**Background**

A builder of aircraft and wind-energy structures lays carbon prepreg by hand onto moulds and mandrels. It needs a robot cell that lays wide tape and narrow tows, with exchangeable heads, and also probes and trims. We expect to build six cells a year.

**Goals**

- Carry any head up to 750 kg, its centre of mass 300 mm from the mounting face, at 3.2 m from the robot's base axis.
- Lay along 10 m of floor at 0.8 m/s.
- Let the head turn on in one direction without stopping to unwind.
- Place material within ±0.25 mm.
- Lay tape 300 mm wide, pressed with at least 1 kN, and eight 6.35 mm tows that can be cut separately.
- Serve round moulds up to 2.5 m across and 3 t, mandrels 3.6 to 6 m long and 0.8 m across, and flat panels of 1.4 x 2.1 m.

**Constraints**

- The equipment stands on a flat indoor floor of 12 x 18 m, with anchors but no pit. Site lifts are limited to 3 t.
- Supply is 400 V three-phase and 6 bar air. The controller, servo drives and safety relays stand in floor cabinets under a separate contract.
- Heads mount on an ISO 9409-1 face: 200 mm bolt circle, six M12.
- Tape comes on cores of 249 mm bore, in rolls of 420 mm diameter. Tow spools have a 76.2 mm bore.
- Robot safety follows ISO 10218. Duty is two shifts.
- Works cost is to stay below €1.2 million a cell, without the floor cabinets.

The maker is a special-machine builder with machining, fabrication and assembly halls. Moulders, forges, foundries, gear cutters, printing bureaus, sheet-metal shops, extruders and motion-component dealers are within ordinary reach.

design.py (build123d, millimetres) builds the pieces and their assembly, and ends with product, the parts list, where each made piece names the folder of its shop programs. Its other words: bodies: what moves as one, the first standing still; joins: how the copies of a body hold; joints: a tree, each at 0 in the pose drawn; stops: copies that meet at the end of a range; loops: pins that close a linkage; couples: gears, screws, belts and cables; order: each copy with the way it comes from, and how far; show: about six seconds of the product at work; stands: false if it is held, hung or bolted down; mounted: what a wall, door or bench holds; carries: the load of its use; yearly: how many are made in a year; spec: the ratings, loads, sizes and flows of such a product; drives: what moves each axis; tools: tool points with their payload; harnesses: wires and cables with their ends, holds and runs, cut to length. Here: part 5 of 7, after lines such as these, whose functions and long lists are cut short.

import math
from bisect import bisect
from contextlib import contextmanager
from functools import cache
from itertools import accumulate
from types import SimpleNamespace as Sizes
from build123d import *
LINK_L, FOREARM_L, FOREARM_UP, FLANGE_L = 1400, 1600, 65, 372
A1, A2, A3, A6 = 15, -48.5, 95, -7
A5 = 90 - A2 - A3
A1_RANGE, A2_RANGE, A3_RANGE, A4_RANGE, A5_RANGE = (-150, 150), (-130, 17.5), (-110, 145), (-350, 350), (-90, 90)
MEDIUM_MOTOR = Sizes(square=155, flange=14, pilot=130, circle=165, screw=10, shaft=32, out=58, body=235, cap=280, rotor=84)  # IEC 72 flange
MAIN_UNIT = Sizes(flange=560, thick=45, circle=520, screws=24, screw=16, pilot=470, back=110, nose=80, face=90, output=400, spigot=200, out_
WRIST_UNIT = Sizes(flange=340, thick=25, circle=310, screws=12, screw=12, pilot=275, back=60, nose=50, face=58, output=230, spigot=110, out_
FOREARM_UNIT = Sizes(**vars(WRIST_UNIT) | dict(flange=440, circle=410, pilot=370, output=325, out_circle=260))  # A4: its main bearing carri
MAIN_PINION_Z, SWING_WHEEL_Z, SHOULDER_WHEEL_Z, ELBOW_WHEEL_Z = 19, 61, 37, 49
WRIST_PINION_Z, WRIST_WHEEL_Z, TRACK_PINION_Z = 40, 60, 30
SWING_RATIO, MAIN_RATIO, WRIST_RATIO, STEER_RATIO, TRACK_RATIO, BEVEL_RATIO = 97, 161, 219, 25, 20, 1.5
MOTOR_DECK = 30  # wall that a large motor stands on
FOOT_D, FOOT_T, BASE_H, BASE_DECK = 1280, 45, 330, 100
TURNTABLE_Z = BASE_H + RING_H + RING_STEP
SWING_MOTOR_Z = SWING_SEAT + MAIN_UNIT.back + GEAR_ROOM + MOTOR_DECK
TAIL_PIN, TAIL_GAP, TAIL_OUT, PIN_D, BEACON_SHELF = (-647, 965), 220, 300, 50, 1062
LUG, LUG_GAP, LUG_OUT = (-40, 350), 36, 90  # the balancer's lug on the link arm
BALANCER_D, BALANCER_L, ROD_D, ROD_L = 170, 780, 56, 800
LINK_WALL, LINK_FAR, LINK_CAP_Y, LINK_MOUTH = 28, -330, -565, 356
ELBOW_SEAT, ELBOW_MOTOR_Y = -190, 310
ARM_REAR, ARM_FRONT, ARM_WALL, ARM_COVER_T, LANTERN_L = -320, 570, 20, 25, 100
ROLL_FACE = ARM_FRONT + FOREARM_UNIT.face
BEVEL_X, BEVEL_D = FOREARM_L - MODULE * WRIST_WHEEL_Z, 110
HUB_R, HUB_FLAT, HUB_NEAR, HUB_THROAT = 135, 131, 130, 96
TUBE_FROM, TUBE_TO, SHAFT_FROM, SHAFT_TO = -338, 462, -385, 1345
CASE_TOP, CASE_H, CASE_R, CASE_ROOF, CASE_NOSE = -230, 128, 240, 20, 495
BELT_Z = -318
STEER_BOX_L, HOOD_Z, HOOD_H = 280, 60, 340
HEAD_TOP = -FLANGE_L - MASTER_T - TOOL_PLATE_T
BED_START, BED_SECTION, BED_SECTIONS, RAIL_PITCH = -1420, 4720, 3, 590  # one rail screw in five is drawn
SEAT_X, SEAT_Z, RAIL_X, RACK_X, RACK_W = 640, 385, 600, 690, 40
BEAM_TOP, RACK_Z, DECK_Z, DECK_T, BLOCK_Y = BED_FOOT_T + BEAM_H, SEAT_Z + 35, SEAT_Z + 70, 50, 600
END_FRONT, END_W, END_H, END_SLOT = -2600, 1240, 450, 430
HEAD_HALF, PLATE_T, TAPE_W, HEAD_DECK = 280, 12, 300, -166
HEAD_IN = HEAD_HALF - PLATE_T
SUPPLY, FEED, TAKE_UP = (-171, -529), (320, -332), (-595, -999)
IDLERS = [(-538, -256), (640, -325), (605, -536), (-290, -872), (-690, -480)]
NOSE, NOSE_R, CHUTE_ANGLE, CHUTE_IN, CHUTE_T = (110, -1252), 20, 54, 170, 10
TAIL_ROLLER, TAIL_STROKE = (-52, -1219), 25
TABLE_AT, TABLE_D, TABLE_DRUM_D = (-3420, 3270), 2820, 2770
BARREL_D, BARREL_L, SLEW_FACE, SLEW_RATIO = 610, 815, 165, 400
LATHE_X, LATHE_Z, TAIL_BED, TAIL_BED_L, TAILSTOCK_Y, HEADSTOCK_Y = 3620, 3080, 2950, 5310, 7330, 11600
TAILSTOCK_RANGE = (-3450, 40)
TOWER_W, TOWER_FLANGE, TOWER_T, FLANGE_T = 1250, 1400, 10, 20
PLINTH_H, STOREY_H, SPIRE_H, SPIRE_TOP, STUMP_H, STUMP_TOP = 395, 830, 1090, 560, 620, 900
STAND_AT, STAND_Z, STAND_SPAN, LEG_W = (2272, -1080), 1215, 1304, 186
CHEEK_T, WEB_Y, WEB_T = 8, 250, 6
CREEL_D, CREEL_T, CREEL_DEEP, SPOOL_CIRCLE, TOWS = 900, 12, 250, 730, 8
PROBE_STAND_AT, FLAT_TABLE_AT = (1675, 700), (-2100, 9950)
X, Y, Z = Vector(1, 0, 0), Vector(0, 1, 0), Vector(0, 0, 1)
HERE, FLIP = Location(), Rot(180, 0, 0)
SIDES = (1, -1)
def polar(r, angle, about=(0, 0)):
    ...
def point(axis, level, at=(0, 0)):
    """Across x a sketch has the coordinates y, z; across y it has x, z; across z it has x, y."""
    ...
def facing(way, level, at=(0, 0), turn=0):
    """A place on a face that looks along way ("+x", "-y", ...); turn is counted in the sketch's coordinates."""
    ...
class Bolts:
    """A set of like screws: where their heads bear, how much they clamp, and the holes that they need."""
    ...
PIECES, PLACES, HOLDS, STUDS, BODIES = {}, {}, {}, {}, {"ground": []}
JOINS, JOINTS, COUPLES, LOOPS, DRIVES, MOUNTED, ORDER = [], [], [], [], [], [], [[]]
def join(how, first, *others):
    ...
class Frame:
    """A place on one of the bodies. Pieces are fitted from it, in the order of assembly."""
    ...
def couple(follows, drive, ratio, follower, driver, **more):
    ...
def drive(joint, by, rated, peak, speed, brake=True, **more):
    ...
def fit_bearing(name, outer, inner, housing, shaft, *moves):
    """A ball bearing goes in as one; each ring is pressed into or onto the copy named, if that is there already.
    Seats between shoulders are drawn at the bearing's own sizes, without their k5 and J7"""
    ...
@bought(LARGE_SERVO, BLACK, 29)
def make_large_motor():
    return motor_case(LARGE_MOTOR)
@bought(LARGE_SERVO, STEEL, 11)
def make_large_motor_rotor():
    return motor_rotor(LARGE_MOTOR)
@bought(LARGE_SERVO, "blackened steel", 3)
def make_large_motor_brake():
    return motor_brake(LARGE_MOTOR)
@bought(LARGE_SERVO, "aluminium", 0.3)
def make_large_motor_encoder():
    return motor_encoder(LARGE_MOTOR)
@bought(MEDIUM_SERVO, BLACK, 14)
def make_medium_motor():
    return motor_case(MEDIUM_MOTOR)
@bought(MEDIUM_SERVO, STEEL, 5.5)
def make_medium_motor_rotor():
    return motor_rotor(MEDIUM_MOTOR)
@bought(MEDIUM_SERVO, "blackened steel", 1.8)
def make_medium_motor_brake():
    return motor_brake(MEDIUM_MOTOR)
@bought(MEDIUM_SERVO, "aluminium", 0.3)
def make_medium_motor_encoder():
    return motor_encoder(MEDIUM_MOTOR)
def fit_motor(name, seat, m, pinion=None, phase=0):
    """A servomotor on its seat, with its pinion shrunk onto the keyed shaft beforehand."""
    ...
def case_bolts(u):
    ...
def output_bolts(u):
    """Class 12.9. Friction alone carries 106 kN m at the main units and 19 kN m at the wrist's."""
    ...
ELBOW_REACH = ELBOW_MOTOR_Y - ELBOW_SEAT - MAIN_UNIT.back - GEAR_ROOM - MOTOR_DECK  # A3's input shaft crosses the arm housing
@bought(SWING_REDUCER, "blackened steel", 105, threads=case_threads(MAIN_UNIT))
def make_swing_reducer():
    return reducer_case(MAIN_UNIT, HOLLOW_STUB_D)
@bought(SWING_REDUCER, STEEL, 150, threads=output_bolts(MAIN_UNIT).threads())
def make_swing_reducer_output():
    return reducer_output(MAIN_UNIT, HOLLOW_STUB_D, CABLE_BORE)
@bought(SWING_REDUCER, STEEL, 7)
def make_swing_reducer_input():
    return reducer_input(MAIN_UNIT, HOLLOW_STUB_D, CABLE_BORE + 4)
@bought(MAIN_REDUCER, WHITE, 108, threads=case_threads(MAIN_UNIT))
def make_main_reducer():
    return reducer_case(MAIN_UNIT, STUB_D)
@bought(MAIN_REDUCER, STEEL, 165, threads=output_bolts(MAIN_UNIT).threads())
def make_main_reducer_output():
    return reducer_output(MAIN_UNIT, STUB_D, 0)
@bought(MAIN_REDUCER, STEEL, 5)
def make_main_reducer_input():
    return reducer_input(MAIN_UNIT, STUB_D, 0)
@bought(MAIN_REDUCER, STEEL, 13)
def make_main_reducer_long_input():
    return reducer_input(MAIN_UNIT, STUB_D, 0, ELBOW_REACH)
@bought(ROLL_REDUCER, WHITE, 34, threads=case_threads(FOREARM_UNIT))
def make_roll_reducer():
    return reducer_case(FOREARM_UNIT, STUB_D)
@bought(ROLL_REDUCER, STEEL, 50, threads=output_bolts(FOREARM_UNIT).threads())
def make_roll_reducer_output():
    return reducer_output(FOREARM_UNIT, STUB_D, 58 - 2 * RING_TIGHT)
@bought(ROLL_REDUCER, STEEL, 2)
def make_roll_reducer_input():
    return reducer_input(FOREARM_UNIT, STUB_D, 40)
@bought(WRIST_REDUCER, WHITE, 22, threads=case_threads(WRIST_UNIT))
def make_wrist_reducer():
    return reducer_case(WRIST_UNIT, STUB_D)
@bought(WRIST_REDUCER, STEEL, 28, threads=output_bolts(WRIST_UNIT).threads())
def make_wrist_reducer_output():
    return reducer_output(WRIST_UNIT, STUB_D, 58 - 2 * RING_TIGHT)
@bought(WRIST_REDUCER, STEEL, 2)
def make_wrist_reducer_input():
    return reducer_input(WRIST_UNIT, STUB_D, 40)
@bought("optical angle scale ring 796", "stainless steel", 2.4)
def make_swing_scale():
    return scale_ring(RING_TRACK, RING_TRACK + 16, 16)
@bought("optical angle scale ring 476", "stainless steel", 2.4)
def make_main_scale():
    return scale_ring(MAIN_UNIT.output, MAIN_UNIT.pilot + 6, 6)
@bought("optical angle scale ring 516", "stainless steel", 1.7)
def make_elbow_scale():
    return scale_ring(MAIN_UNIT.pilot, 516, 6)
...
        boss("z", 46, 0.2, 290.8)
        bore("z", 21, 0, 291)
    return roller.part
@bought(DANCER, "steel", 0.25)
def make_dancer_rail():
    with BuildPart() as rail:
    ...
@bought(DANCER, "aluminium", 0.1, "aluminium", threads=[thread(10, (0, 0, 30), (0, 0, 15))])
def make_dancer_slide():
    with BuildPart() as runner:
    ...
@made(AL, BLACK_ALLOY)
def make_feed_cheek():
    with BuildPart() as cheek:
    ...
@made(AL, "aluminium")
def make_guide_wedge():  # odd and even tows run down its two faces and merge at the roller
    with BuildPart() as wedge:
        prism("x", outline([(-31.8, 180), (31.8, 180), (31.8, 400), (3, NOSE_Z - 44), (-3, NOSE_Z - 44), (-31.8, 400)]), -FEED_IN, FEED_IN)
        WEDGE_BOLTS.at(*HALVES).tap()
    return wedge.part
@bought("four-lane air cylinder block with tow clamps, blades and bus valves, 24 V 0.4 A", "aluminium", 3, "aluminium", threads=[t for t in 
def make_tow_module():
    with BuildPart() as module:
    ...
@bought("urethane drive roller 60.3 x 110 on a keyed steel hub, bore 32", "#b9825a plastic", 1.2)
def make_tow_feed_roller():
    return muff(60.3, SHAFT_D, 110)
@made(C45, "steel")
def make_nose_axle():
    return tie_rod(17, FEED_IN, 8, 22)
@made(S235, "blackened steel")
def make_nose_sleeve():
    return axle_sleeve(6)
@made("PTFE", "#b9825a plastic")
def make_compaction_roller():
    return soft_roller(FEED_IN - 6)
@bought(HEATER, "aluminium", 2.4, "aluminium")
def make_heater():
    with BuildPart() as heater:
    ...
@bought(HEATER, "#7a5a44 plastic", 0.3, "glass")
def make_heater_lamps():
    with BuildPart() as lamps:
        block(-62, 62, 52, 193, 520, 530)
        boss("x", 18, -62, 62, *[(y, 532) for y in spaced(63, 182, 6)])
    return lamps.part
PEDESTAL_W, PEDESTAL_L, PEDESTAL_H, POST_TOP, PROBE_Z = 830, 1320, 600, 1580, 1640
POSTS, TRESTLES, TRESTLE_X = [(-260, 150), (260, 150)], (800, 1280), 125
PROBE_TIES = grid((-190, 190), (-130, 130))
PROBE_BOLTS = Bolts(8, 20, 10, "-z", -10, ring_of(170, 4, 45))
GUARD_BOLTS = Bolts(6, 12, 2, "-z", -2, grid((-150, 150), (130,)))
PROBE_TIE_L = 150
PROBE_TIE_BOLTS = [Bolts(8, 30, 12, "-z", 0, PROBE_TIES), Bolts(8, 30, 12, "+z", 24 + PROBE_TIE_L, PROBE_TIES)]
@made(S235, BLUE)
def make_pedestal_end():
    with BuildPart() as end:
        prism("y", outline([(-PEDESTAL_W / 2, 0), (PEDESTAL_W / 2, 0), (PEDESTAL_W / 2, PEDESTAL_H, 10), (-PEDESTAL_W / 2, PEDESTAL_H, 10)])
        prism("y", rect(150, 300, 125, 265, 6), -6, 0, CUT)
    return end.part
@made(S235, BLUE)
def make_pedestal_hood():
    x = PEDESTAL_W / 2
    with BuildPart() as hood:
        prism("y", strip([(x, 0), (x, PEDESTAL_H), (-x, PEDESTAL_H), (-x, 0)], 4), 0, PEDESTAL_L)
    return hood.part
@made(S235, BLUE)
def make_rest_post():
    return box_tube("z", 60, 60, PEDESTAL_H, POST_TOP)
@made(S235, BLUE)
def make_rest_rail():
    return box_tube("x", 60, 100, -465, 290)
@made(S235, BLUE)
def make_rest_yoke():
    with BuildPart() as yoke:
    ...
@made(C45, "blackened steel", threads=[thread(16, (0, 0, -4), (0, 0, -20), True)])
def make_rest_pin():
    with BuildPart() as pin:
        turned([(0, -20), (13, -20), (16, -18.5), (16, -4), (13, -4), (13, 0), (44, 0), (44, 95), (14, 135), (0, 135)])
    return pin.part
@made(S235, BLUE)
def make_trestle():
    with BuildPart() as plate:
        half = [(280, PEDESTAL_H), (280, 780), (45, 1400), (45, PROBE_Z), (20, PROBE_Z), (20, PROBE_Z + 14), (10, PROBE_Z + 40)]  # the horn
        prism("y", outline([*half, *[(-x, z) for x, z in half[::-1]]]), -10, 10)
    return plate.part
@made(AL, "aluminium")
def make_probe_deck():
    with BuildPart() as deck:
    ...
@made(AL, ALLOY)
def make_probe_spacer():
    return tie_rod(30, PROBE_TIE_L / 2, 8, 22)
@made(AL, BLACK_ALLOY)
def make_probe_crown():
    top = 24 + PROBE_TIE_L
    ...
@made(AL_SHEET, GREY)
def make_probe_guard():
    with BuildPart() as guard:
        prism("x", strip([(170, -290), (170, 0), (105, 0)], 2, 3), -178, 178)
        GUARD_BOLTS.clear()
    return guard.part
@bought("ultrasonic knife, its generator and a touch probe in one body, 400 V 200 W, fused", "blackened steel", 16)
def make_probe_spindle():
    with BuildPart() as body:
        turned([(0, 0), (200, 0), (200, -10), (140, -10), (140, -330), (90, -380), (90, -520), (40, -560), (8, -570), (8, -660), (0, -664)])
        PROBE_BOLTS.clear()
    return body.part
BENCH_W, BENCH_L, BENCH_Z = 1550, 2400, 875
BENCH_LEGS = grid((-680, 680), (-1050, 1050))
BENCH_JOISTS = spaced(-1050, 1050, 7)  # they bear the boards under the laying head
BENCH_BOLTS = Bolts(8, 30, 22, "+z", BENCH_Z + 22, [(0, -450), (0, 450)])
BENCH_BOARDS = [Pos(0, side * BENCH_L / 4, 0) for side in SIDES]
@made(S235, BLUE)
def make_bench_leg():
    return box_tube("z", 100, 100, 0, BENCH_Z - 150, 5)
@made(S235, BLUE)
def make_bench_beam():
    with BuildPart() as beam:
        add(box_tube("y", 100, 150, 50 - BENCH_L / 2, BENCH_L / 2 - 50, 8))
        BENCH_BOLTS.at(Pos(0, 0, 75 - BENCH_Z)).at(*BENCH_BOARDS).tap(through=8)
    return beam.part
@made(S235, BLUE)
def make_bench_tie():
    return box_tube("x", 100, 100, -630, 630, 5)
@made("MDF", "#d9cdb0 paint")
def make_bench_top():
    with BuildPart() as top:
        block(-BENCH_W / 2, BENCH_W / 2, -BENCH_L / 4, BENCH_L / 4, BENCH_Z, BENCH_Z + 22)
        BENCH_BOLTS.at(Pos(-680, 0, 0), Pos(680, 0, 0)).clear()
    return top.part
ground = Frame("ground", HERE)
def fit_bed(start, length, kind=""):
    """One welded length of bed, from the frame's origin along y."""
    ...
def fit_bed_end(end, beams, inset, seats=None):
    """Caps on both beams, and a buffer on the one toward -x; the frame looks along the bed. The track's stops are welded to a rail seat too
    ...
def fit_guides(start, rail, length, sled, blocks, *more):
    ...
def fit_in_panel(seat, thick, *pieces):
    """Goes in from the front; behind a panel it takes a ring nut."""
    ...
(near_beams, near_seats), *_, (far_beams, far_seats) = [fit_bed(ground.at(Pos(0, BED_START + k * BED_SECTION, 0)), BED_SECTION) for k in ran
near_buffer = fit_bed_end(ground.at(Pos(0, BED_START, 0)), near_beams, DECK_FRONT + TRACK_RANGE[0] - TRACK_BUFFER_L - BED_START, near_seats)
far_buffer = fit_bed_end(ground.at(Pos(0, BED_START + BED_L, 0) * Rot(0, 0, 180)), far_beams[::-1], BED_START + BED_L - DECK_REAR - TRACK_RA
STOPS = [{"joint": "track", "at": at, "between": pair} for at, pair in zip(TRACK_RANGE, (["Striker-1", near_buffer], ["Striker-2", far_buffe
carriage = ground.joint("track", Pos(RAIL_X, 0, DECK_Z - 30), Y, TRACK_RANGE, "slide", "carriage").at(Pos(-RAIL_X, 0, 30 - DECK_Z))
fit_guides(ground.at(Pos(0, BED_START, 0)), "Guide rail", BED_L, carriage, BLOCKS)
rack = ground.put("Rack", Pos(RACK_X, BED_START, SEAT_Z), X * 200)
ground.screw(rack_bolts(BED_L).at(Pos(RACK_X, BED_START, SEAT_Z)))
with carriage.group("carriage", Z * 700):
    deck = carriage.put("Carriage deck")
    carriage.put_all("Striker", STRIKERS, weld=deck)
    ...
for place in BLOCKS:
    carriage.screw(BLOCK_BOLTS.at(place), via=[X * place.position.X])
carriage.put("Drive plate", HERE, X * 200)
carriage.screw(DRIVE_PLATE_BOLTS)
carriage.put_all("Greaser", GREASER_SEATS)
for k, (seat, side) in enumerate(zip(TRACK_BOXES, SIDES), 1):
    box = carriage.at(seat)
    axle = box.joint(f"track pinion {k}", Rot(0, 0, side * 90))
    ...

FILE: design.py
with ground.group("end housing", Y * -500):
    panel = ground.put("End panel")
    middle = (END_W + END_SLOT) / 4
    MOUNTED += ground.put_all("End hood", [Pos(middle, END_FRONT + 4, 0), Pos(-middle, BED_START - 10, 0) * Rot(0, 0, 180)], Y * 100, weld=panel)
    for piece, x in OUTLETS.items():
        seat = ground.at(facing("-y", END_FRONT, (x, OUTLET_Z)))
        seat.step([seat.copy(part) for part in (piece, piece + " lid") if part in PIECES], Z * 100)
        seat.screw(OUTLET_BOLTS, via=[Z * 150])

# ---- Base, A1 and column
def from_pose(limits, angle):
    return [limit - angle for limit in limits]


base = carriage.at(BASE_POSE)
column = base.joint("A1", limits=from_pose(A1_RANGE, A1 + 90), body="column")  # A1's zero looks along the track
link = column.joint("A2", LINK_POSE, Y, from_pose(A2_RANGE, A2), body="link arm")
arm = link.joint("A3", ARM_POSE, Y, from_pose(A3_RANGE, A3), body="arm")
forearm = arm.joint("A4", FOREARM_POSE * Pos(ARM_FRONT, 0, 0), X, A4_RANGE, body="forearm").at(Pos(-ARM_FRONT, 0, 0))
hand = forearm.joint("A5", HAND_POSE, Y, from_pose(A5_RANGE, A5), body="hand")
flange = hand.joint("A6", Pos(0, 0, PULLEY_TOP), body="head").at(Pos(0, 0, -PULLEY_TOP))

with base.group("base", Z * 600):
    base.put("Base")
    ring_outer, ring_inner = base.step([base.copy("Slewing ring outer", Pos(0, 0, BASE_H)), column.copy("Slewing ring inner", Pos(0, 0, BASE_H))])
    base.screw(RING_BOLTS)
    with column.group("swing drive", Z * 500):
        turntable = column.put("Turntable")
        with column.group("A1 reducer", Z * -300):
            swing_unit = fit_reducer("A1", "Swing reducer", MAIN_UNIT, column.at(SWING_UNIT), base, SWING_RATIO, "Swing wheel")
        column.screw(case_bolts(MAIN_UNIT).at(SWING_UNIT))
        column.put("Cable tube", Pos(0, 0, SWING_MOTOR_Z), Z * 400, press=turntable)
        column.put("Swing scale", Pos(0, 0, TURNTABLE_Z + 6), press=turntable)
        swing_motors = fit_twins("A1", column, SWING_MOTORS, swing_unit, SWING_WHEEL_Z)
    base.screw(output_bolts(MAIN_UNIT).at(SWING_UNIT))
    swing_reader = fit_reader(base.at(SWING_READER))
base.screw(BASE_BOLTS)
column.put("Column", HERE, Z * 700)
column.screw(COLUMN_BOLTS)
column.put("Lifting eye", EYE_SEAT)
column.step([column.copy("Beacon", BEACON_SEAT), column.copy("Beacon lens", BEACON_SEAT)])
drive("A1", swing_motors[0].pair, 22000, 55000, 58)  # the reducer's limit; both motors drive, one is named

# ---- A2, link arm and balancer
with column.group("A2 reducer", Y * -200, Z * 900):
    shoulder_unit = fit_reducer("A2", "Main reducer", MAIN_UNIT, column.at(SHOULDER_UNIT), link, -MAIN_RATIO, "Shoulder wheel", "Main scale")
column.screw(case_bolts(MAIN_UNIT).at(SHOULDER_UNIT), via=[Y * -80, Z * 900])
with link.group("link arm", Y * -8, X * 900):
    link.put("Link arm")
    elbow_reader = fit_reader(link.at(ELBOW_READER))
    seat = link.at(facing("+y", LINK_FAR))
    _, shoulder_ring = fit_bearing("Shoulder bearing", seat, seat.on(column), "Link arm-1", None, Z * -100)
link.screw_singly(output_bolts(MAIN_UNIT).at(LINK_POSE.inverse() * SHOULDER_UNIT), -1, Y * -700)
column.put("Shoulder trunnion", FAR_COVER, Y * -300, press=shoulder_ring)
column.screw(COVER_BOLTS.at(FAR_COVER))
column.put("Shoulder cover", NEAR_COVER, Y * 200)
column.screw(COVER_BOLTS.at(NEAR_COVER))
column.put_all("Oil plug", [NEAR_COVER * Pos(*at, MOTOR_DECK) for at in OIL_PLUGS], Y * 40)
shoulder_motors = fit_twins("A2", column, SHOULDER_MOTORS, shoulder_unit, SHOULDER_WHEEL_Z)
# Stretched level with 750 kg, head included, A2 carries about 60 kN m. The balancer takes 37 of them: 108 kN on a lever of 340.
drive("A2", shoulder_motors[0].pair, 24000, 68000, 50)  # 2 x 48 N m x 313.5 x 0.8; both motors drive, one is named

lug = (LINK_POSE * Pos(point("y", 0, LUG))).position
stroke = lug - point("y", 0, TAIL_PIN)
cylinder = column.joint("balancer swing", Pos(point("y", 0, TAIL_PIN)) * Rot(0, -math.degrees(math.atan2(stroke.Z, stroke.X)), 0), Y, body="balancer")
piston = cylinder.joint("balancer stroke", Pos(BALANCER_L, 0, 0), X, kind="slide", body="balancer rod")
cylinder.step([cylinder.copy("Balancer"), cylinder.copy("Balancer gauge"), piston.copy("Balancer rod", Pos(stroke.length - BALANCER_L, 0, 0))], X * 165 + Z * 470)
join("glue", "Balancer gauge-1", "Balancer-1")  # screwed and sealed into its port
column.put("Tail pin", facing("+y", 0, TAIL_PIN), Y * 700, press="Column-1")
link.put("Lug pin", facing("+y", 0, LUG), Y * 172, Z * 400, press="Link arm-1")
LOOPS.append({"between": ["balancer rod", "link arm"], "at": column.spot(lug), "axis": column.way(Y)})

# ---- Arm housing with A3, A4 and the shafts
with arm.group("arm", Y * 400):
    pilot = Sizes(housing=arm.put("Arm housing"), seat=arm.at(facing("+y", ELBOW_MOTOR_Y - 24)))
    with arm.group("A3 reducer", Y * -600):
        elbow_unit = fit_reducer("A3", "Main reducer", MAIN_UNIT, arm.at(ELBOW_UNIT), link, MAIN_RATIO, "Elbow wheel", reach=ELBOW_REACH, pilot=pilot)
    arm.screw(case_bolts(MAIN_UNIT).at(ELBOW_UNIT))
    arm.at(ELBOW_UNIT).put("Elbow scale", Pos(0, 0, MAIN_UNIT.nose - 8), Z * 60, press=elbow_unit.case)
    elbow_motors = fit_twins("A3", arm, ELBOW_MOTORS, elbow_unit, ELBOW_WHEEL_Z)
    with arm.group("A4 reducer", X * 1000):
        roll_unit = fit_reducer("A4", "Roll reducer", FOREARM_UNIT, arm.at(ROLL_UNIT), forearm, WRIST_RATIO, scale="Roll scale")
        line = roll_unit.spindle.at(Pos(0, 0, -ARM_FRONT))
        coupling = line.put("Tube coupling", Pos(0, 0, ARM_FRONT - FOREARM_UNIT.back - FOREARM_UNIT.seat - 72), Z * -100, press=roll_unit.stub)
        with line.group("torque tube", Z * -100):
            tube = line.put("Roll tube", press=coupling)
            line.put_all("Key", [Pos(30 - KEY_DEEP, 0, level) for level in TUBE_KEYS], X * 30, press=tube)
    arm.screw(case_bolts(FOREARM_UNIT).at(ROLL_UNIT))
    roll_wheel = line.put("Wrist wheel", Pos(0, 0, ARM_REAR + 3), Z * -100, press=tube)
    with arm.group("arm cover", X * -200):
        arm.put("Arm cover")
        seat = arm.at(facing("+x", TUBE_FROM, ROLL_AXIS))
        fit_bearing("Tube bearing", seat, seat.on(line), "Arm cover-1", tube, Z * 60)
        roll_motor = fit_motor("A4 motor", arm.at(ROLL_MOTOR), MEDIUM_MOTOR, phase=meshing(line, WRIST_WHEEL_Z, arm.at(ROLL_MOTOR), WRIST_PINION_Z))
        roll_pinion = roll_motor.shaft.put("Wrist pinion", Pos(0, 0, -MEDIUM_MOTOR.out), Z * -80, press=roll_motor.rotor)
    arm.screw(ARM_COVER_BOLTS)
    arm.put("Grease nipple", facing("+y", ELBOW_MOTOR_Y, ELBOW_NIPPLE), Y * 20)
    arm.put("Grease nipple", facing("-x", ARM_BACK, ROLL_NIPPLE), X * -20)
    arm.put("Motor lantern", LANTERN_SEAT, X * -400)
    arm.screw(LANTERN_BOLTS.at(LANTERN_SEAT))
    shaft_line = Frame("A5 motor", arm.place * facing("+x", 0, ROLL_AXIS, 180))
    with shaft_line.group("bend shaft", Z * -1900):
        shaft = shaft_line.put("Bend shaft")
        shaft_line.put("Key", Pos(16 - KEY_DEEP, 0, SHAFT_KEYS[0]), X * 30, press=shaft)
        coupling = shaft_line.put("Shaft coupling", Pos(0, 0, SHAFT_FROM - 32), Z * -100, press=shaft)
    seat = shaft_line.at(Pos(0, 0, ROLL_FACE - 10))
    fit_bearing("Shaft bearing", seat.on(forearm), seat, roll_unit.output, shaft, Z * 800)
    shaft_line.put("Key", Pos(16 - KEY_DEEP, 0, SHAFT_KEYS[1]), X * 30, press=shaft)
    bend_motor = fit_motor("A5 motor", arm.at(LANTERN_SEAT * Pos(0, 0, LANTERN_L)), MEDIUM_MOTOR)
    join("press", coupling, bend_motor.rotor)
link.screw(output_bolts(MAIN_UNIT).at(ARM_POSE * ELBOW_UNIT))
couple("A4 motor", "A4 input", WRIST_WHEEL_Z / WRIST_PINION_Z, roll_pinion, roll_wheel)
# Stretched level with 750 kg, head included, A3 carries about 25 kN m.
drive("A3", elbow_motors[0].pair, 27000, 68000, 50)  # the reducer's limit; both motors drive, one is named
drive("A4", roll_motor.pair, 6300, 12000, 60)  # 24 N m x 328.5 x 0.8

# ---- Forearm, wrist and A5
arm.at(ROLL_UNIT).put("Scale guard", HERE, Z * 900, glue=roll_unit.case)  # bedded in sealant
forearm.put("Forearm", HERE, X * 900)
forearm.screw(output_bolts(FOREARM_UNIT).at(FOREARM_POSE.inverse() * ROLL_UNIT))
with forearm.group("wrist", X * 400):
    forearm.put("Wrist housing")
    with forearm.group("A5 reducer", Y * 120, X * 500):
        bend_unit = fit_reducer("A5", "Wrist reducer", WRIST_UNIT, forearm.at(BEND_UNIT), hand, WRIST_RATIO, "Wrist wheel", "Wrist scale")
    forearm.screw(case_bolts(WRIST_UNIT).at(BEND_UNIT), via=[Y * 60, X * 500])
    with hand.group("wrist hub", Y * 8, Z * -500):
        hand.put("Wrist hub")
        seat = hand.at(facing("+y", HUB_NEAR - 22))
        _, wrist_ring = fit_bearing("Wrist bearing", seat, seat.on(forearm), "Wrist hub-1", None, Z * 60)
    hand.screw_singly(output_bolts(WRIST_UNIT).at(HAND_POSE.inverse() * BEND_UNIT), -1, Y * 400)
    forearm.put("Wrist trunnion", WRIST_TRUNNION, Y * 200, press=wrist_ring)
    forearm.screw(WRIST_TRUNNION_BOLTS.at(WRIST_TRUNNION))
    bevel = forearm.at(BEVEL_SEAT)
    cross = bevel.joint("A5 bevel", Rot(0, 0, 180 / WRIST_WHEEL_Z))
    _, bevel_out, bevel_in = bevel.step([bevel.copy("Bevel box"), cross.copy("Bevel box output"), shaft_line.copy("Bevel box input", Pos(0, 0, BEVEL_X - 48))], Z * 350)
    bevel.screw(BEVEL_BOLTS)
    bevel_wheel = cross.put("Wrist wheel", Pos(0, 0, 15), Z * 100, press=bevel_out)
    forearm.put("Gear lid", HERE, Y * -100)
    forearm.screw(GEAR_LID_BOLTS)
forearm.screw_singly(WRIST_BOLTS, 1)
join("press", bevel_in, shaft)  # a keyed sliding fit, so that the wrist comes off as one
couple("A5 bevel", "A5 input", 1, bevel_wheel, bend_unit.wheel)
couple("A5 motor", "A5 bevel", BEVEL_RATIO, bevel_in, bevel_out, unit=True)
drive("A5", bend_motor.pair, 6100, 12000, 60, **{"with": "A4"})  # 24 N m x 328.5 x 0.78

# ---- A6 unit
with hand.group("A6 unit", Z * -600):
    hand.put("Lead grommet", Pos(*LEAD_HOLE, CASE_TOP), Z * 40, snap=hand.put("Belt case"))
    slip_ring, slip_rotor = hand.step([hand.copy("Slip ring"), flange.copy("Slip ring rotor")], Z * -300)
    hand.screw(SLIP_BOLTS)
    hand.step([hand.copy("Steering bearing outer", Pos(0, 0, PULLEY_TOP)), flange.copy("Steering bearing inner", Pos(0, 0, PULLEY_TOP))], Z * -200)
    hand.screw(RACE_BOLTS)
    with flange.group("output pulley", Z * -200):
        flange.put("Output flange")
        large_pulley = flange.put("Large pulley", Pos(0, 0, BELT_Z))
        flange.screw(RIM_BOLTS)
        flange.put("Steering scale", Pos(0, 0, BELT_Z - 35), Z * -60, press="Output flange-1")
    flange.screw(PULLEY_BOLTS)
    box = hand.at(Pos(*STEER, CASE_TOP))
    countershaft = box.joint("A6 pulley")
    _, steer_out, steer_in = box.step([box.copy("Steering gearbox"), countershaft.copy("Steering gearbox output"), Frame("A6 motor", box.place).copy("Steering gearbox input", STEER_MOTOR)])
    for place in STEER_BOX_BOLTS.places:
        box.screw(Bolts(10, 30, 14, places=[place]), via=[X * place.position.X * 4])
    steer_motor = fit_motor("A6 motor", box.at(STEER_MOTOR), MEDIUM_MOTOR)
    small_pulley = countershaft.put("Small pulley", Pos(0, 0, BELT_Z - CASE_TOP), Z * -150, press=steer_out)
    hand.step([hand.copy("Belt", Pos(0, 0, BELT_Z))], in_place="wound")  # an endless belt, laid slack round both pulleys
    tensioner = hand.at(TENSIONER_AT)
    tensioner.step([tensioner.copy("Tensioner post"), tensioner.joint("belt tensioner").copy("Tensioner roller")], Z * -150)
    tensioner.screw(TENSIONER_BOLT)
for side, places in zip(SIDES, (NECK_BOLTS.places[:4], NECK_BOLTS.places[4:])):
    hand.screw(Bolts(12, 40, 22, places=places), via=[X * side * 20, Y * -500])
box.put_all("Hood post", [Pos(*at, STEER_BOX_L) for at in HOOD_POSTS])
COUPLES.append({"follows": "A6 pulley", "drive": "A6", "between": [small_pulley, large_pulley], "belt": "Belt-1"})
join("press", steer_in, steer_motor.rotor)  # the gearbox's keyed clamping hub
couple("A6 motor", "A6 pulley", STEER_RATIO, steer_in, steer_out, unit=True)
drive("A6", steer_motor.pair, 1200, 2000, 180)

# ---- Conduit housing and caps
with arm.group("conduit housing", Y * 10, Z * 600):
    saddle = arm.put("Dress saddle")
    wall = arm.put("Store wall", weld=saddle)
    arm.put("Store roof", weld=wall)
    arm.put("Valve box", HERE, Y * 100)
    arm.screw(VALVE_BOX_BOLTS)
arm.screw(SADDLE_BOLTS)
link.put("Link cap", CAP_SEAT, Y * -100)
link.screw(CAP_BOLTS.at(CAP_SEAT))

# ---- Chains and cabinet
ground.step([ground.copy("Track chain", CHAIN_RUN), carriage.copy("Track chain bend", CHAIN_BEND)], in_place="opened")
ground.screw(TROUGH_BOLTS.at(Pos(0, BED_START + BED_SECTION, 0)))
carriage.screw(TOW_BOLTS, via=[Y * -400])
column.step([ground.on(column).copy("Swing chain")], in_place="opened")
ground.on(column).screw(SWING_CHAIN_BOLT, via=[Vector(polar(400, A1))])
carriage.put("Cabinet", HERE, Y * -1900)
carriage.screw(CABINET_BOLTS, via=[Z * 60, Y * -400])
with carriage.group("cabinet door", Y * -200):
    carriage.put("Cabinet door")
    stop_button = fit_in_panel(carriage.at(STOP_SEAT), 2, "Stop collar", "Stop button")
carriage.screw(DOOR_BOLTS)

# ---- Covers and the changer, once the cables are in
link.at(PORT_SEAT).put("Port cap", HERE, Z * 60, glue="Link arm-1")
with hand.group("belt lid", Z * -100):
    hand.put("Belt lid")
    steer_reader = fit_reader(hand.at(STEER_READER))
hand.screw(BELT_LID_BOLTS)
master = flange.put("Changer master", Pos(0, 0, -FLANGE_L), Z * -100, press=slip_rotor)  # the rotor plugs into its contacts and air ports, and is driven by them
flange.screw(MASTER_BOLTS.at(Pos(0, 0, -FLANGE_L)))
hand.put("Motor hood", Pos(*STEER, HOOD_Z), Z * 400)
hand.put("Conduit plate")
hand.screw(HOOD_BOLTS)


# ---- Tape head
def fit_reel(name, seat, reel=None, hub="Reel hub", level=HUB_FROM):
    """A gearmotor with its hub on a plate, and the reel that it turns on the plate's other side."""
    spindle = seat.joint(name)
    with seat.group(name + " drive", Z * 300):
        pair = seat.step([seat.copy("Reel drive"), spindle.copy("Reel drive shaft")])
        hub = spindle.put(hub, Pos(0, 0, level), Z * -200, press=pair[1])
    seat.screw(REEL_BOLTS)
    drive(name, pair, 12, 36, 1800, brake=False)
    return Sizes(seat=seat, spindle=spindle, case=pair[0], reel=reel and spindle.put(reel, HERE, Z * -600, press=hub))


def fit_roller(name, seat, axle, roller, bearing, levels):
    """A roller on two ball bearings, which slides onto its axle from -z."""
    spindle = seat.joint(name, Pos(0, 0, levels[0])).at(Pos(0, 0, -levels[0]))
    with seat.group(name, Z * -600):
        tube = spindle.put(roller)
        for level, way in zip(levels, (-1, 1)):
            fit_bearing(bearing, spindle.at(Pos(0, 0, level)), seat.at(Pos(0, 0, level)), tube, axle, Z * way * 40)


head = flange.at(Pos(0, 0, HEAD_TOP) * Rot(0, 0, 180 + A6))
chute = head.at(CHUTE)
with head.group("tape head", Z * -100):
    head.put("Rear plate")
    supply, feed, take_up = (fit_reel(name, head.at(seat), reel) for name, seat, reel in zip(("supply reel", "feed roller", "paper reel"), REELS, ("Supply chuck", "Feed roller", "Paper reel")))
    for jaw in JAWS:
        supply.spindle.put("Chuck jaw", jaw, Z * -400)
        supply.spindle.at(jaw).screw(JAW_BOLTS)
    supply.spindle.put("Chuck spindle", facing("-z", CHUCK_FLOOR), Z * -300)
    supply.spindle.put("Tape roll", HERE, Z * -500)
    take_up.spindle.put("Paper roll", HERE, Z * -500)
    supply.spindle.put("Chuck face", HERE, Z * -200)
    for reel, level in ((supply, CLAMP_END), (take_up, ROLL_FROM)):
        reel.spindle.put("Reel knob", Pos(0, 0, level), Z * -200)
    seats = [head.at(facing("+y", HEAD_HALF, at)) for at in IDLERS]
    axles = [seat.put("Idler axle", HERE, Z * -600) for seat in seats]
    head.screw(IDLER_BOLTS)
    for k, (seat, axle) in enumerate(zip(seats, axles), 1):
        fit_roller(f"idler {k}", seat, axle, "Idler", "Shaft bearing", (ROLL_FROM - 10, ROLL_TO - 3))
    for at in IDLERS:
        seat = head.at(facing("-y", HEAD_HALF + AXLE_END, at))
        seat.put("Axle washer", HERE, Z * 50)
        if guided := at == IDLERS[1]:
            seat.put("Edge guide", Pos(0, 0, 6))
        seat.screw(GUIDE_BOLT if guided else FITTING_BOLT)
    head.put_all("Head spacer", [facing("+y", 0, at) for at in SPACERS], Y * -600)
    with head.group("head deck", Y * -600):
        head.put("Grommet", Pos(*DECK_HOLE), Z * 40, snap=head.put("Head deck"))
        for piece, at in DECK_UNITS.items():
            head.put(piece, Pos(*at, HEAD_DECK))
            head.screw(UNIT_BOLTS.at(Pos(*at, HEAD_DECK)))
        board = head.at(Pos(*BOARD_AT, HEAD_DECK + 12))
        board.put_all("Standoff", [Pos(*at, -12) for at in BOARD_HOLES])
        board.put("Valve board")
        board.screw(Bolts(3, 8, 1.6, "+z", 1.6, BOARD_HOLES))
    with head.group("head top", Z * 200):
        head.put("Head top")
        tool_plate = head.put("Changer plate")
        head.screw(TOOL_BOLTS)
    with chute.group("chute", Z * -400):
        chute.put("Anvil")
        chute.put("Chute rail", Pos(0, CHUTE_IN, 0), Y * 100)
        chute.put_all("Shoe rod", [facing("+y", 0, at) for at in SHOE_RODS], Y * -400)
        for k in range(4):
            chute.put("Shoe segment", Pos(0, CHUTE_IN - SHOE_W * (k + 1), 0), Y * -400)
        chute.put("Chute rail", Pos(0, -CHUTE_IN - CHUTE_T, 0), Y * -100)
        chute.screw(*ANVIL_BOLTS, *SHOE_BOLTS)
        cutter = chute.joint("cutter", Pos(SLIDE_U, 0, -80), Y, (-150, 150), "slide").at(Pos(-SLIDE_U, 0, 80))
        drive("cutter", chute.step([chute.copy("Cross slide"), cutter.copy("Cross slide carriage")], Z * -200), 400, 900, 500, brake=False)
        chute.screw(SLIDE_BOLTS, via=[Z * -150])
        quill = cutter.joint("knife plunge", Pos(KNIFE_U, 0, -140), Z, (0, PLUNGE), "slide")
        blade = quill.joint("knife", limits=(-90, 90))
        knife = cutter.step([cutter.copy("Knife head"), quill.copy("Knife quill", Pos(0, 0, 140)), blade.copy("Knife", Pos(0, 0, 140))], Z * -300)
        drive("knife plunge", knife[:2], 60, 60, 100, brake=False)
        drive("knife", knife[1:], 3, 8, 360, brake=False)
        cutter.screw(KNIFE_BOLTS)
    chute.put_all("Chute post", [facing("+y", CHUTE_IN + CHUTE_T, at) for at in CHUTE_EARS], Z * -500)
    tail = head.joint("tail roller", Pos(point("y", CYLINDER_W / 2 - HEAD_IN, TAIL_ROLLER)), -Z, (0, TAIL_STROKE), "slide", "tail slide")
    with head.group("tail roller unit", Z * -500):
        seat = head.on(tail).at(facing("+y", 0, TAIL_ROLLER))
        fit_roller("tail roller spin", seat, seat.put("Tail axle"), "Tail roller", "Small bearing", (-TAPE_W / 2 - 5, TAPE_W / 2 - 5))
        for end in (HERE, FLIP):
            seat.at(end).put("Tail sleeve", Pos(0, 0, TAPE_W / 2 + 5), Z * 100)
        for side in SIDES:
            seat = head.at(Pos(point("y", side * (HEAD_IN - CYLINDER_W / 2), TAIL_ROLLER)))
            pair = seat.step([seat.copy("Tail cylinder"), seat.on(tail).copy("Tail cylinder rod", Rot(0, 0, 90 + side * 90))], Y * side * 100)
        head.on(tail).screw(*TAIL_BOLTS)
    drive("tail roller", pair, 1300, 1300, 200, brake=False)  # both cylinders push, one is named
    head.screw(*(bolts[1] for bolts in (TOP_BOLTS, DECK_BOLTS, SPACER_BOLTS, CHUTE_BOLTS, CYLINDER_BOLTS)))
    chute.put_all("Chute post", [facing("+y", -HEAD_IN, at) for at in CHUTE_EARS], Y * -200)
    with head.group("front plate", Y * -400):
        front = head.put("Front plate")
        join("glue", *head.at(SCREEN_SEAT).step([head.copy(piece, SCREEN_SEAT) for piece in ("Screen housing", "Screen bezel", "Screen")]))  # one bought unit, bonded by its maker
        for at in GAUGES:
            fit_in_panel(head.at(facing("-y", -HEAD_HALF, at)), PLATE_T, "Panel gauge")
        for piece, places in (("Lid latch", LATCHES), ("Dock block", DOCKS), ("Sensor stalk", [STALK_SEAT]), ("Valve terminal", [VALVES_SEAT])):
            head.put_all(piece, places, Y * -100)
        roll_sensor = head.at(STALK_SEAT * Pos(-105, -330, 0) * Rot(0, 0, 7) * FLIP)
        fit_in_panel(roll_sensor, 6, "Roll sensor")
        head.screw(SCREEN_BOLTS.at(SCREEN_SEAT), DOCK_BOLT.at(*DOCKS), FITTING_BOLT.at(*LATCHES, STALK_SEAT))
        head.screw(VALVES_BOLTS.at(VALVES_SEAT), via=[Y * -60])
    head.screw(*(bolts[0] for bolts in (TOP_BOLTS, DECK_BOLTS, SPACER_BOLTS, CHUTE_BOLTS, CYLINDER_BOLTS)))
    seat = head.at(facing("+y", 1 - HEAD_HALF, FEED))
    fit_bearing("Small bearing", seat, seat.on(feed.spindle), front, feed.reel, Z * -60)
    seat = feed.spindle.at(facing("-z", -2 * HEAD_HALF))
    seat.put("Journal washer", HERE, Z * 50)
    seat.screw(JOURNAL_BOLT)
    head.step([head.copy("Tape")], in_place="threaded")
    head.put_all("Head lid", [HERE, Rot(0, 0, 180)])
    head.screw(LID_BOLTS.at(HERE, Rot(0, 0, 180)))
    for k, turn in enumerate((0, 180), 1):
        head.put("Grille", Rot(0, 0, turn), glue=f"Head lid-{k}")  # it clips in, and its clips aren't drawn


# ---- Rotary table
def fit_slew_drive(axis, seat):
    turning = seat.joint(axis, Pos(0, 0, SLEW_FACE - 40)).at(Pos(0, 0, 40 - SLEW_FACE))
    stages = {f"{axis} motor {k}": seat.at(stage) for k, stage in enumerate(SLEW_STAGES, 1)}
    with seat.group(axis + " drive", Z * 900):
        output, hubs = turning.copy("Slew drive output"), [Frame(name, stage.place).copy("Slew drive input", SLEW_MOTOR) for name, stage in stages.items()]
        seat.step([seat.copy("Slew drive"), output, *hubs, *(stage.copy("Slew drive stage") for stage in stages.values())])
        motors = [fit_motor(name, stage.at(SLEW_MOTOR), MEDIUM_MOTOR) for name, stage in stages.items()]
    seat.screw(SLEW_BOLTS, via=[Z * 300])
    for motor, hub in zip(motors, hubs):
        join("press", hub, motor.rotor)  # the pre-stage's keyed clamping hub
        couple(motor.name, axis, SLEW_RATIO, hub, output, unit=True)
    drive(axis, motors[0].pair, 15000, 30000, 45)  # 2 x 24 N m x 400 x 0.8; both motors drive, one is named
    return turning, motors


table = ground.at(Pos(*TABLE_AT, 0))
MOUNTED.append(floor := table.put("Table floor"))
table.put("Barrel ring", TABLE_DRIVE, weld=table.put("Barrel", TABLE_DRIVE, weld=floor))
platter, table_motors = fit_slew_drive("table", table.at(TABLE_DRIVE))
for half in HALVES:
    table.at(half).put("Drum half", HERE, X * 500, weld=floor)
with table.group("table top", Z * 300):
    top = table.on(platter).put("Table top", weld=table.on(platter).put("Table hub"))
    for half in HALVES:
        table.on(platter).put("Table skirt", half, Z * -200, weld=top)
platter.screw(SLEW_OUT_BOLTS)
table.on(platter).put("Table centre")
table.on(platter).screw(CENTRE_BOLTS)
table.on(platter).put_all("Locating cone", [Pos(*at, TABLE_Z + 30) for at in TABLE_CONES])


# ---- Mandrel rotator
def fit_walls(foot, floor, kind, high, top=TOWER_W, hatches=()):
    """Four walls, welded to the plate that they stand on."""
    seats = [foot.at(quarter * Pos(0, -TOWER_IN, 0) * Rot(90 - math.degrees(lean(high, top)), 0, 0)) for quarter in QUARTERS]
    walls = [seat.put(f"{kind} {'front' if hatches and seat is seats[0] else 'wall'}", HERE, Z * 200, weld=floor) for seat in seats]
    for hatch in hatches:
        seats[0].put("Tower hatch", hatch, Z * 60)
        seats[0].screw(HATCH_BOLTS.at(hatch))
    return walls


def fit_storey(foot, kind, high, cap, cap_place, *shape, bolted=True):
    """A welded storey is set on the one below and bolted to it; gives the place of the next."""
    with foot.group(f"storey {len(PLACES.get('Tower flange', ()))}", Z * 300):
        flange = foot.put("Tower flange")
        foot.put(cap, cap_place, weld=fit_walls(foot.at(Pos(0, 0, FLANGE_T)), flange, kind, high, *shape))
    for quarter in QUARTERS * bolted:
        foot.at(quarter).screw(EDGE_BOLTS, via=[Y * -200])
    if not bolted:
        MOUNTED.append(flange)  # anchored through its clearance holes
    return foot.at(Pos(cap_place.position))


STOREY = ("Storey", STOREY_H, "Tower flange", Pos(0, 0, STOREY_H + 2 * FLANGE_T) * FLIP, TOWER_W)
bed = ground.at(Pos(LATHE_X, TAIL_BED, 0))

beams, _ = fit_bed(bed, TAIL_BED_L, "short ")
with bed.group("bed cover", Z * 300):
    bed.put("Index bar", weld=bed.put("Bed cover", weld=beams))
ends = [(bed, beams, TAILSTOCK_Y + TAILSTOCK_RANGE[0] - TAIL_BED), (bed.at(Pos(0, TAIL_BED_L, 0) * Rot(0, 0, 180)), beams[::-1], TAIL_BED + TAIL_BED_L - TAILSTOCK_Y - TAILSTOCK_RANGE[1])]
for at, (end, pair, room) in zip(TAILSTOCK_RANGE, ends):
    STOPS.append({"joint": "tailstock", "at": at, "between": ["Tailstock sled-1", fit_bed_end(end, pair, room - TOWER_FLANGE / 2 - BUFFER_L)]})
sled = ground.at(Pos(LATHE_X, TAILSTOCK_Y, 0))
sled = sled.on(sled.joint("tailstock", Pos(RAIL_X, 0, DECK_Z - 30), Y, TAILSTOCK_RANGE, "slide", holds_by=["Rail clamp-1", "Short guide rail-2"]))
fit_guides(bed, "Short guide rail", TAIL_BED_L, sled, SLED_BLOCKS, sled.copy("Rail clamp", Pos(RAIL_X, 0, SEAT_Z)))
with sled.group("plinth", Z * 300):
    walls = fit_walls(sled.at(Pos(0, 0, DECK_Z + SLED_T)), sled.put("Tailstock sled"), "Plinth", PLINTH_H)
    level = sled.at(Pos(0, 0, DECK_Z + SLED_T + PLINTH_H + FLANGE_T))
    level.put("Tower flange", FLIP, weld=walls)
for side in SIDES:
    outer = [place for place in SLED_BOLTS.places if side * place.position.X > RAIL_X]
    sled.screw(Bolts(12, 45, SLED_T, places=outer), via=[X * side * 200])
sled.screw(Bolts(12, 45, SLED_T, places=[place for place in SLED_BOLTS.places if abs(place.position.X) < RAIL_X]), via=[Z * 500])
sled.screw(BRAKE_BOLTS.at(Pos(RAIL_X, 0, SEAT_Z)), via=[X * 200])
bed.put("Tail chain", HERE, Z * 20, Y * -600)
bed.screw(TAIL_CHAIN_BOLTS)
sled.put("Tail chain bend", HERE, Z * 50, Y * -300)
sled.screw(TAIL_TOW_BOLTS, via=[Z * 60, Y * -400])
level = fit_storey(level, *STOREY, STOREY_HATCHES)
quill = fit_storey(level, "Spire", SPIRE_H, "Spire cap", Pos(0, 0, FLANGE_T + SPIRE_H - SPIRE_Z), SPIRE_TOP, SPIRE_HATCHES)
centre = quill.joint("tail spindle", axis=Y)
quill.step([quill.copy("Quill housing"), centre.copy("Quill"), *(quill.copy("Quill clamp", Pos(side * 222, 0, SPIRE_Z + 55)) for side in SIDES)])
quill.screw(QUILL_BOLTS)
centre.put("Tail faceplate", HERE, Y * 100)
centre.screw(FACEPLATE_BOLTS)

level = fit_storey(fit_storey(ground.at(Pos(LATHE_X, HEADSTOCK_Y, 0)), *STOREY, bolted=False), *STOREY)
headstock = fit_storey(level, "Stump", STUMP_H, "Stump cap", Pos(0, 0, FLANGE_T + STUMP_H - STUMP_Z), STUMP_TOP)
cradles = headstock.put_all("Barrel cradle", [Pos(0, y, 0) for y in (-340, 400)], weld="Stump cap-1")
headstock.put("Barrel ring", HEADSTOCK_DRIVE, Y * -100, weld=headstock.put("Barrel", HEADSTOCK_DRIVE, weld=cradles))
faceplate, rotator_motors = fit_slew_drive("rotator", headstock.at(HEADSTOCK_DRIVE))
faceplate.put("Cross arm")
faceplate.screw(CROSS_BOLTS)

# ---- Transfer stand
stand = ground.at(Pos(*STAND_AT, 0))
cradle = stand.joint("stand", Pos(-LEG_IN, 0, STAND_Z), X, (-90, 90))
cheeks, outsides, grippers = [], [], []
for side, way, unit in ((-1, "+x", "Stand drive"), (1, "-x", "Stand pivot")):
    leg, middle = stand.at(facing(way, side * LEG_IN, turn=90 + side * 90)), stand.at(Pos(side * (LEG_IN + LEG_W / 2), 0, 0))
    pivot = leg.at(Pos(0, STAND_Z, 0))
    cheeks.append(cheek := leg.put("Pivot cheek"))
    rims = [middle.at(half).put("Panel rim" if side < 0 and half is HERE else "Stand rim", HERE, Y * -100, weld=cheek) for half in HALVES]
    outsides.append(leg.at(Pos(0, 0, CHEEK_T - LEG_W)))
    outsides[-1].put("Stand cheek", HERE, Z * -100, weld=rims)
    MOUNTED += stand.put_all("Anchor foot", [Pos(side * LEG_IN, y, 0) * Rot(0, 0, 90 + side * 90) for y in (-380, 380)], weld=cheek)
    pair = pivot.step([pivot.copy(unit), pivot.on(cradle).copy(unit + " shaft")], Z * -300)
    pivot.screw(PIVOT_BOLTS)
    if side < 0:
        drive("stand", pair, 400, 700, 30)
        stand_drive, panel = pivot, middle.at(PANEL_SEAT)
        panel.put("Button panel")
        fit_in_panel(panel.at(PANEL_STOP), 0, "Stop collar", "Stop button")
        panel.screw(PANEL_BOLTS, via=[Z * -165, X * -200])
        panel.at(PANEL_BEACON).step([panel.copy(piece, PANEL_BEACON) for piece in ("Beacon", "Beacon lens")])
    pivot.on(cradle).put("Stand jaw", press=pair[1])
    grippers.append(pivot.on(cradle).put("Dock gripper"))
    pivot.on(cradle).screw(GRIPPER_BOLTS)
MOUNTED += cheeks
webs = [stand.at(half).put("Stand web", HERE, Y * -400, weld=cheeks) for half in HALVES]
stand.put("Stand tray", weld=webs)
stand.put("Stand box", HERE, Y * -300)
stand.screw(STAND_BOX_BOLTS, via=[Z * -200, Y * 900])
for outside in outsides:
    outside.put("Leg hatch", HERE, Z * -100)
    outside.screw(LEG_HATCH_BOLTS)

# ---- Placement head
creel = stand.on(cradle).at(facing("-y", 25, (0, STAND_Z)))
with creel.group("placement head", Z * -900):
    creel.put_all("Grommet", [Pos(*at, 0) for at in CREEL_WAYS], Z * 40, snap=creel.put("Creel plate"))
    creel.at(CREEL_SUPPLY).put("Creel controller")
    creel.screw(UNIT_BOLTS.at(CREEL_SUPPLY))
    spools = [fit_reel(f"spool {k}", creel.at(seat), "Spool spindle") for k, seat in enumerate(SPOOL_SEATS, 1)]
    creel.put_all("Dock bar", HALVES)
    creel.screw(DOCK_BAR_BOLTS.at(*HALVES))
    posts = [creel.at(Pos(*at, 0)) for at in FILM_POSTS]
    for k, seat in enumerate(map(creel.at, DANCER_SEATS), 1):
        dancer = seat.joint(f"dancer {k}", Pos(0, 0, 10), X, (-15, 15), "slide", holds_by=[f"Dancer rail-{k}", f"Dancer slide-{k}"])  # a spring inside the slide holds it against the tow
        seat.step([seat.copy("Dancer rail"), seat.on(dancer).copy("Dancer slide")], Z * 100)
        seat.screw(DANCER_BOLTS)
        posts.append(dancer.at(Pos(0, 0, 20)))
    for k, post in enumerate(posts, 1):
        with post.group(f"creel roller {k}", Z * 20):
            post.put("Creel post")
            post.put("Creel roller", HERE, Z * -320)
    with creel.group("feed unit", Z * 600):
        creel.put("Guide wedge")
        creel.put_all("Tow module", HALVES)
        creel.put("Feed cheek", HERE, X * 100)
        seat = creel.at(facing("+x", 0, (0, NOSE_Z)))
        axle = seat.put("Nose axle", HERE, Z * -200)
        seat.put("Nose sleeve", Pos(0, 0, FEED_IN - 6), Z * -200)
        fit_roller("compaction roller", seat, axle, "Compaction roller", "Small bearing", (6 - FEED_IN, FEED_IN - 16))
        seat.put("Nose sleeve", FLIP * Pos(0, 0, FEED_IN - 6), Z * -200)
        creel.put("Feed cheek", HALVES[1], X * -100)
        creel.screw(*(bolts.at(half) for half in HALVES for bolts in (WEDGE_BOLTS, MODULE_BOLTS, NOSE_BOLT)))
        tow_feeds = [fit_reel(f"tow feed {k}", creel.at(half * TOW_FEED), hub="Tow feed roller", level=HUB_TO - 110) for k, half in enumerate(HALVES, 1)]
        creel.step([creel.copy("Heater"), creel.copy("Heater lamps")])
        creel.screw(HEATER_BOLTS, via=[Z * 100])
    creel.screw(FEED_FOOT_BOLTS.at(*HALVES))
    for spool in spools:
        spool.spindle.put("Tow spool", HERE, Z * -400)
        spool.spindle.put("Spool ring", Pos(0, 0, SPOOL_END), Z * -100)
        spool.spindle.put("Spool knob", Pos(0, 0, SPOOL_END - 10), Z * -100)
    creel.put_all("Creel spacer", [Pos(*at, CREEL_BACK + CREEL_DEEP / 2) for at in CREEL_TIES], Z * -300)
    with creel.group("creel back", Z * -300):
        creel.put("Creel shell", weld=creel.put("Creel back"))
        creel_changer = creel.at(CREEL_CHANGER).put("Changer plate")
        creel.screw(THIN_TOOL_BOLTS.at(CREEL_CHANGER))
    creel.screw(*TIE_BOLTS)
JOINS += [[gripper, f"Dock bar-{k}", "clamp"] for gripper, k in zip(grippers, (2, 1))]

# ---- Probe stand and flat table
rest = ground.at(Pos(*PROBE_STAND_AT, 0))
MOUNTED.append(hood := rest.put("Pedestal hood"))
for end in (rest, rest.at(Pos(0, PEDESTAL_L, 0) * HALVES[1])):  # the inner foot's anchor is reached through the window
    MOUNTED += end.put_all("Anchor foot", [Pos(x, 50, 0) * HALVES[1] for x in (-PEDESTAL_W / 2, PEDESTAL_W / 2 - 4)], Y * -120, Z * 700, weld=hood)
    end.put("Pedestal end", HERE, Z * 700, weld=hood)
posts = rest.put_all("Rest post", [Pos(*at, 0) for at in POSTS], weld=hood)
rest.put("Rest rail", Pos(0, POSTS[0][1] + 60, 890), Y * 100, weld=posts)
rest.put("Rest yoke", weld=posts)
rest.put_all("Rest pin", [Pos(*at, POST_TOP + 20) for at in POSTS])
trestles = rest.put_all("Trestle", [Pos(TRESTLE_X, y, 0) for y in TRESTLES], weld=hood)
probe = rest.at(Pos(TRESTLE_X, sum(TRESTLES) / 2, PROBE_Z))
with probe.group("probe head", Z * 800):
    probe.put("Probe deck", rests=trestles)
    for piece, bolts in (("Probe spindle", PROBE_BOLTS), ("Probe guard", GUARD_BOLTS)):
        probe.put(piece, HERE, Z * -100)
        probe.screw(bolts)
    probe.put_all("Probe spacer", [Pos(*at, 12 + PROBE_TIE_L / 2) for at in PROBE_TIES])
    crown = probe.at(Pos(0, 0, 24 + PROBE_TIE_L))
    with probe.group("probe crown", Z * 100):
        probe.put("Probe crown")
        probe_changer = crown.put("Changer plate")
        crown.screw(THIN_TOOL_BOLTS)
    probe.screw(*PROBE_TIE_BOLTS)

bench = ground.at(Pos(*FLAT_TABLE_AT, 0))
MOUNTED += (legs := bench.put_all("Bench leg", [Pos(*at, 0) for at in BENCH_LEGS]))
MOUNTED += [bench.put("Anchor foot", Pos(x, y, 0) * Rot(0, 0, 180 * (x > 0)) * Pos(50, 0, 0), weld=leg) for (x, y), leg in zip(BENCH_LEGS, legs)]
for k, side in enumerate((-1, 1)):
    bench.put("Bench tie", Pos(0, side * 1050, BENCH_Z - 230), weld=legs[k::2])
    bench.put("Bench beam", Pos(side * 680, 0, BENCH_Z - 75), weld=legs[2 * k : 2 * k + 2])
bench.put_all("Bench tie", [Pos(0, y, BENCH_Z - 50) for y in BENCH_JOISTS], weld=["Bench beam-1", "Bench beam-2"])
for place in BENCH_BOARDS:
    bench.put("Bench top", place)
bench.screw(BENCH_BOLTS.at(Pos(-680, 0, 0), Pos(680, 0, 0)).at(*BENCH_BOARDS))


# ======================================================================== wiring
# The servo drives, the CNC and the safety relays stand in a floor cabinet, which is left out. Its cables come up the track's chain.
#   3 x 400 V from one servo drive to each motor: 14 A to the six large ones (4 mm2), 7.5 A to the medium ones (1.5 mm2).
#   Each drive is fused, and trips on overload and on its motor's temperature, which the encoder reports.
#   24 V from each drive's brake output to its motor's brake, in the motor's cable.
#   5 V and a data pair from each drive to its motor's encoder, and from the CNC to the six reading heads.
#   24 V from the CNC's outputs to the beacon and to the changer's valve box.
#   24 V from the safety relays through both contacts of the stop button; they cut the drives and set the brakes.
#   3 x 400 V, fused at 16 A, the bus and 6 bar air go through the slip ring and the changer to the head.
#   In each head a supply makes 48 V 30 A for the gearmotors and the knife, and 24 V 5 A for controller, screen, valve board and valves.
#   A head that is parked has no supply.
#   The stand's box has 230 V from the building; it makes 48 V 15 A for its gearmotor and 24 V 2 A for its panel, whose stop button cuts that gearmotor.
def cable_kind(name, d, *cores):
    return Sizes(name=name, d=d, cores=cores)


def phases(amps):
    return ("U", "brown", amps), ("V", "black", amps), ("W", "grey", amps), ("PE", "green-yellow", 0)


def rail(volts, amps):
    return (f"+{volts}V", "red", amps), ("GND", "blue", amps)


PAIR = ("BUS_A", "green", 0.01), ("BUS_B", "yellow", 0.01)
BRAKE = ("BRAKE+", "white 1 mm2", 1.2), ("BRAKE-", "blue 1 mm2", 1.2)
LARGE_POWER = cable_kind("orange 6x4 screened robot cable", 13, *phases(14), *BRAKE)
MEDIUM_POWER = cable_kind("orange 6x1.5 screened robot cable", 10, *phases(7.5), *BRAKE)
ENCODER = cable_kind("green 4x0.34 screened robot cable", 6, *rail(5, 0.1), *PAIR)
READER = cable_kind("4x0.5 screened robot cable", 5, *rail(5, 0.15), *PAIR)
MAINS = cable_kind("4x2.5 robot cable", 9.5, *phases(8))
BUS = cable_kind("green 2x0.34 screened robot cable", 5, *PAIR)
SWITCHED = cable_kind("2x0.5 robot cable", 4.6, *rail(24, 0.4))
STOP_LOOP = cable_kind("yellow 4x0.5 cable", 5.6, *[(f"STOP{k}", colour, 0.05) for k, colour in enumerate(("brown", "white", "blue", "black"), 1)])
SERVO_BUS = cable_kind("4x1 screened robot cable", 7, *rail(48, 6), *PAIR)
CONTROL = cable_kind("4x0.5 screened cable", 6, *rail(24, 0.6), *PAIR)
AIR, PILOT_AIR = cable_kind("PU hose 8x6", 8), cable_kind("PU hose 6x4", 6)
CUT_LENGTHS = {  # of each run, by the end or hold that it leads to
    "Arm": {"X1": 475, "X2": 465, "X3": 475, "air": 575, "column foot": 1270, "A1 motor 1 power": 565, "A1 motor 1 encoder": 590, "A1 motor 2 power": 570, "A1 motor 2 encoder": 585, "near cheek": 1100, "A2 motor 1 power": 380, "A2 motor 1 encoder": 415, "A2 motor 2 power": 595, "A2 motor 2 encoder": 635, "A2 reader": 1055, "beacon": 760, "tail": 1040, "far cheek": 420, "link": 1680, "elbow": 1605, "link face 1": 1190, "link face 2": 185, "link face 3": 260, "A3 reader": 200, "chin": 795, "A4 reader": 135, "shelf front": 445, "A3 motor 1 power": 755, "A3 motor 1 encoder": 785, "A3 motor 2 power": 935, "A3 motor 2 encoder": 960, "valve box": 555, "air in": 650, "air out": 705, "unlock": 730, "shelf rear": 530, "A4 motor power": 480, "A4 motor encoder": 495, "A5 motor power": 420, "A5 motor encoder": 445, "conduit rear": 1050, "conduit front": 885, "store": 1100, "forearm": 2800, "hood": 1350, "A6 unit": 790, "A6 motor power": 345, "A6 motor encoder": 350, "A5 reader": 310, "wrist": 660, "A6 reader": 650, "wrist centre": 255, "head power": 415, "head bus": 405, "head air": 410, "changer air": 405},
    "Carriage": {"X4": 300, "track motor 1 power": 530, "track motor 1 encoder": 570, "track motor 2 power": 1560, "track motor 2 encoder": 1580, "A1 reader": 950},
    "Stop button": {"stop": 375},
    "Track 1": {"fixed end": 325, "driver": 7065, "gland": 575},
    "Track 2": {"fixed end": 325, "driver": 7065, "gland": 575},
    "Track 3": {"fixed end": 325, "driver": 7065, "gland": 575},
    "Track 4": {"fixed end": 325, "driver": 7065, "gland": 575},
    "Track 5": {"fixed end": 325, "driver": 7065, "gland": 575},
    "Track 6": {"fixed end": 325, "driver": 7065, "gland": 575},
    "Track 7": {"fixed end": 325, "driver": 7065, "gland": 575},
    "Red outlet": {"terminals": 405},
    "Blue outlet": {"terminals": 405},
    "Twin outlet": {"terminals": 405},
    "Fused outlet": {"terminals": 405},
    "Tape head mains": {"head power": 290},
    "Tape head bus": {"head bus": 300},
    "Tape head supply": {"controller": 535},
    "Tape head drives": {"controller": 810, "supply reel": 240, "feed roller": 465, "paper reel": 925, "chute": 655, "cutter": 340, "knife": 705},
    "Tape head controls": {"board": 925, "screen": 230},
    "Tape head valves": {"J2": 850, "J3": 830, "manifold": 440, "valves": 635, "stalk": 635, "coils": 390, "air": 510, "sensor": 420},
    "Tape head air": {"manifold": 140},
    "Gauge 1": {"gauge": 550},
    "Gauge 2": {"gauge": 540},
    "Gauge 3": {"gauge": 525},
    "Gauge 4": {"gauge": 265},
    "Gauge 5": {"gauge": 305},
    "Tail roller air": {"cylinder 1": 545, "cylinder 2": 210},
    "Placement head spool 1": {"spool 1": 210},
    "Placement head spool 2": {"spool 2": 230},
    "Placement head spool 3": {"spool 3": 230},
    "Placement head spool 4": {"spool 4": 210},
    "Placement head spool 5": {"spool 5": 210},
    "Placement head spool 6": {"spool 6": 230},
    "Placement head spool 7": {"spool 7": 230},
    "Placement head spool 8": {"spool 8": 210},
    "Placement head feed 1": {"feed 1": 420},
    "Placement head module 1": {"module 1": 285},
    "Placement head air 1": {"module": 580},
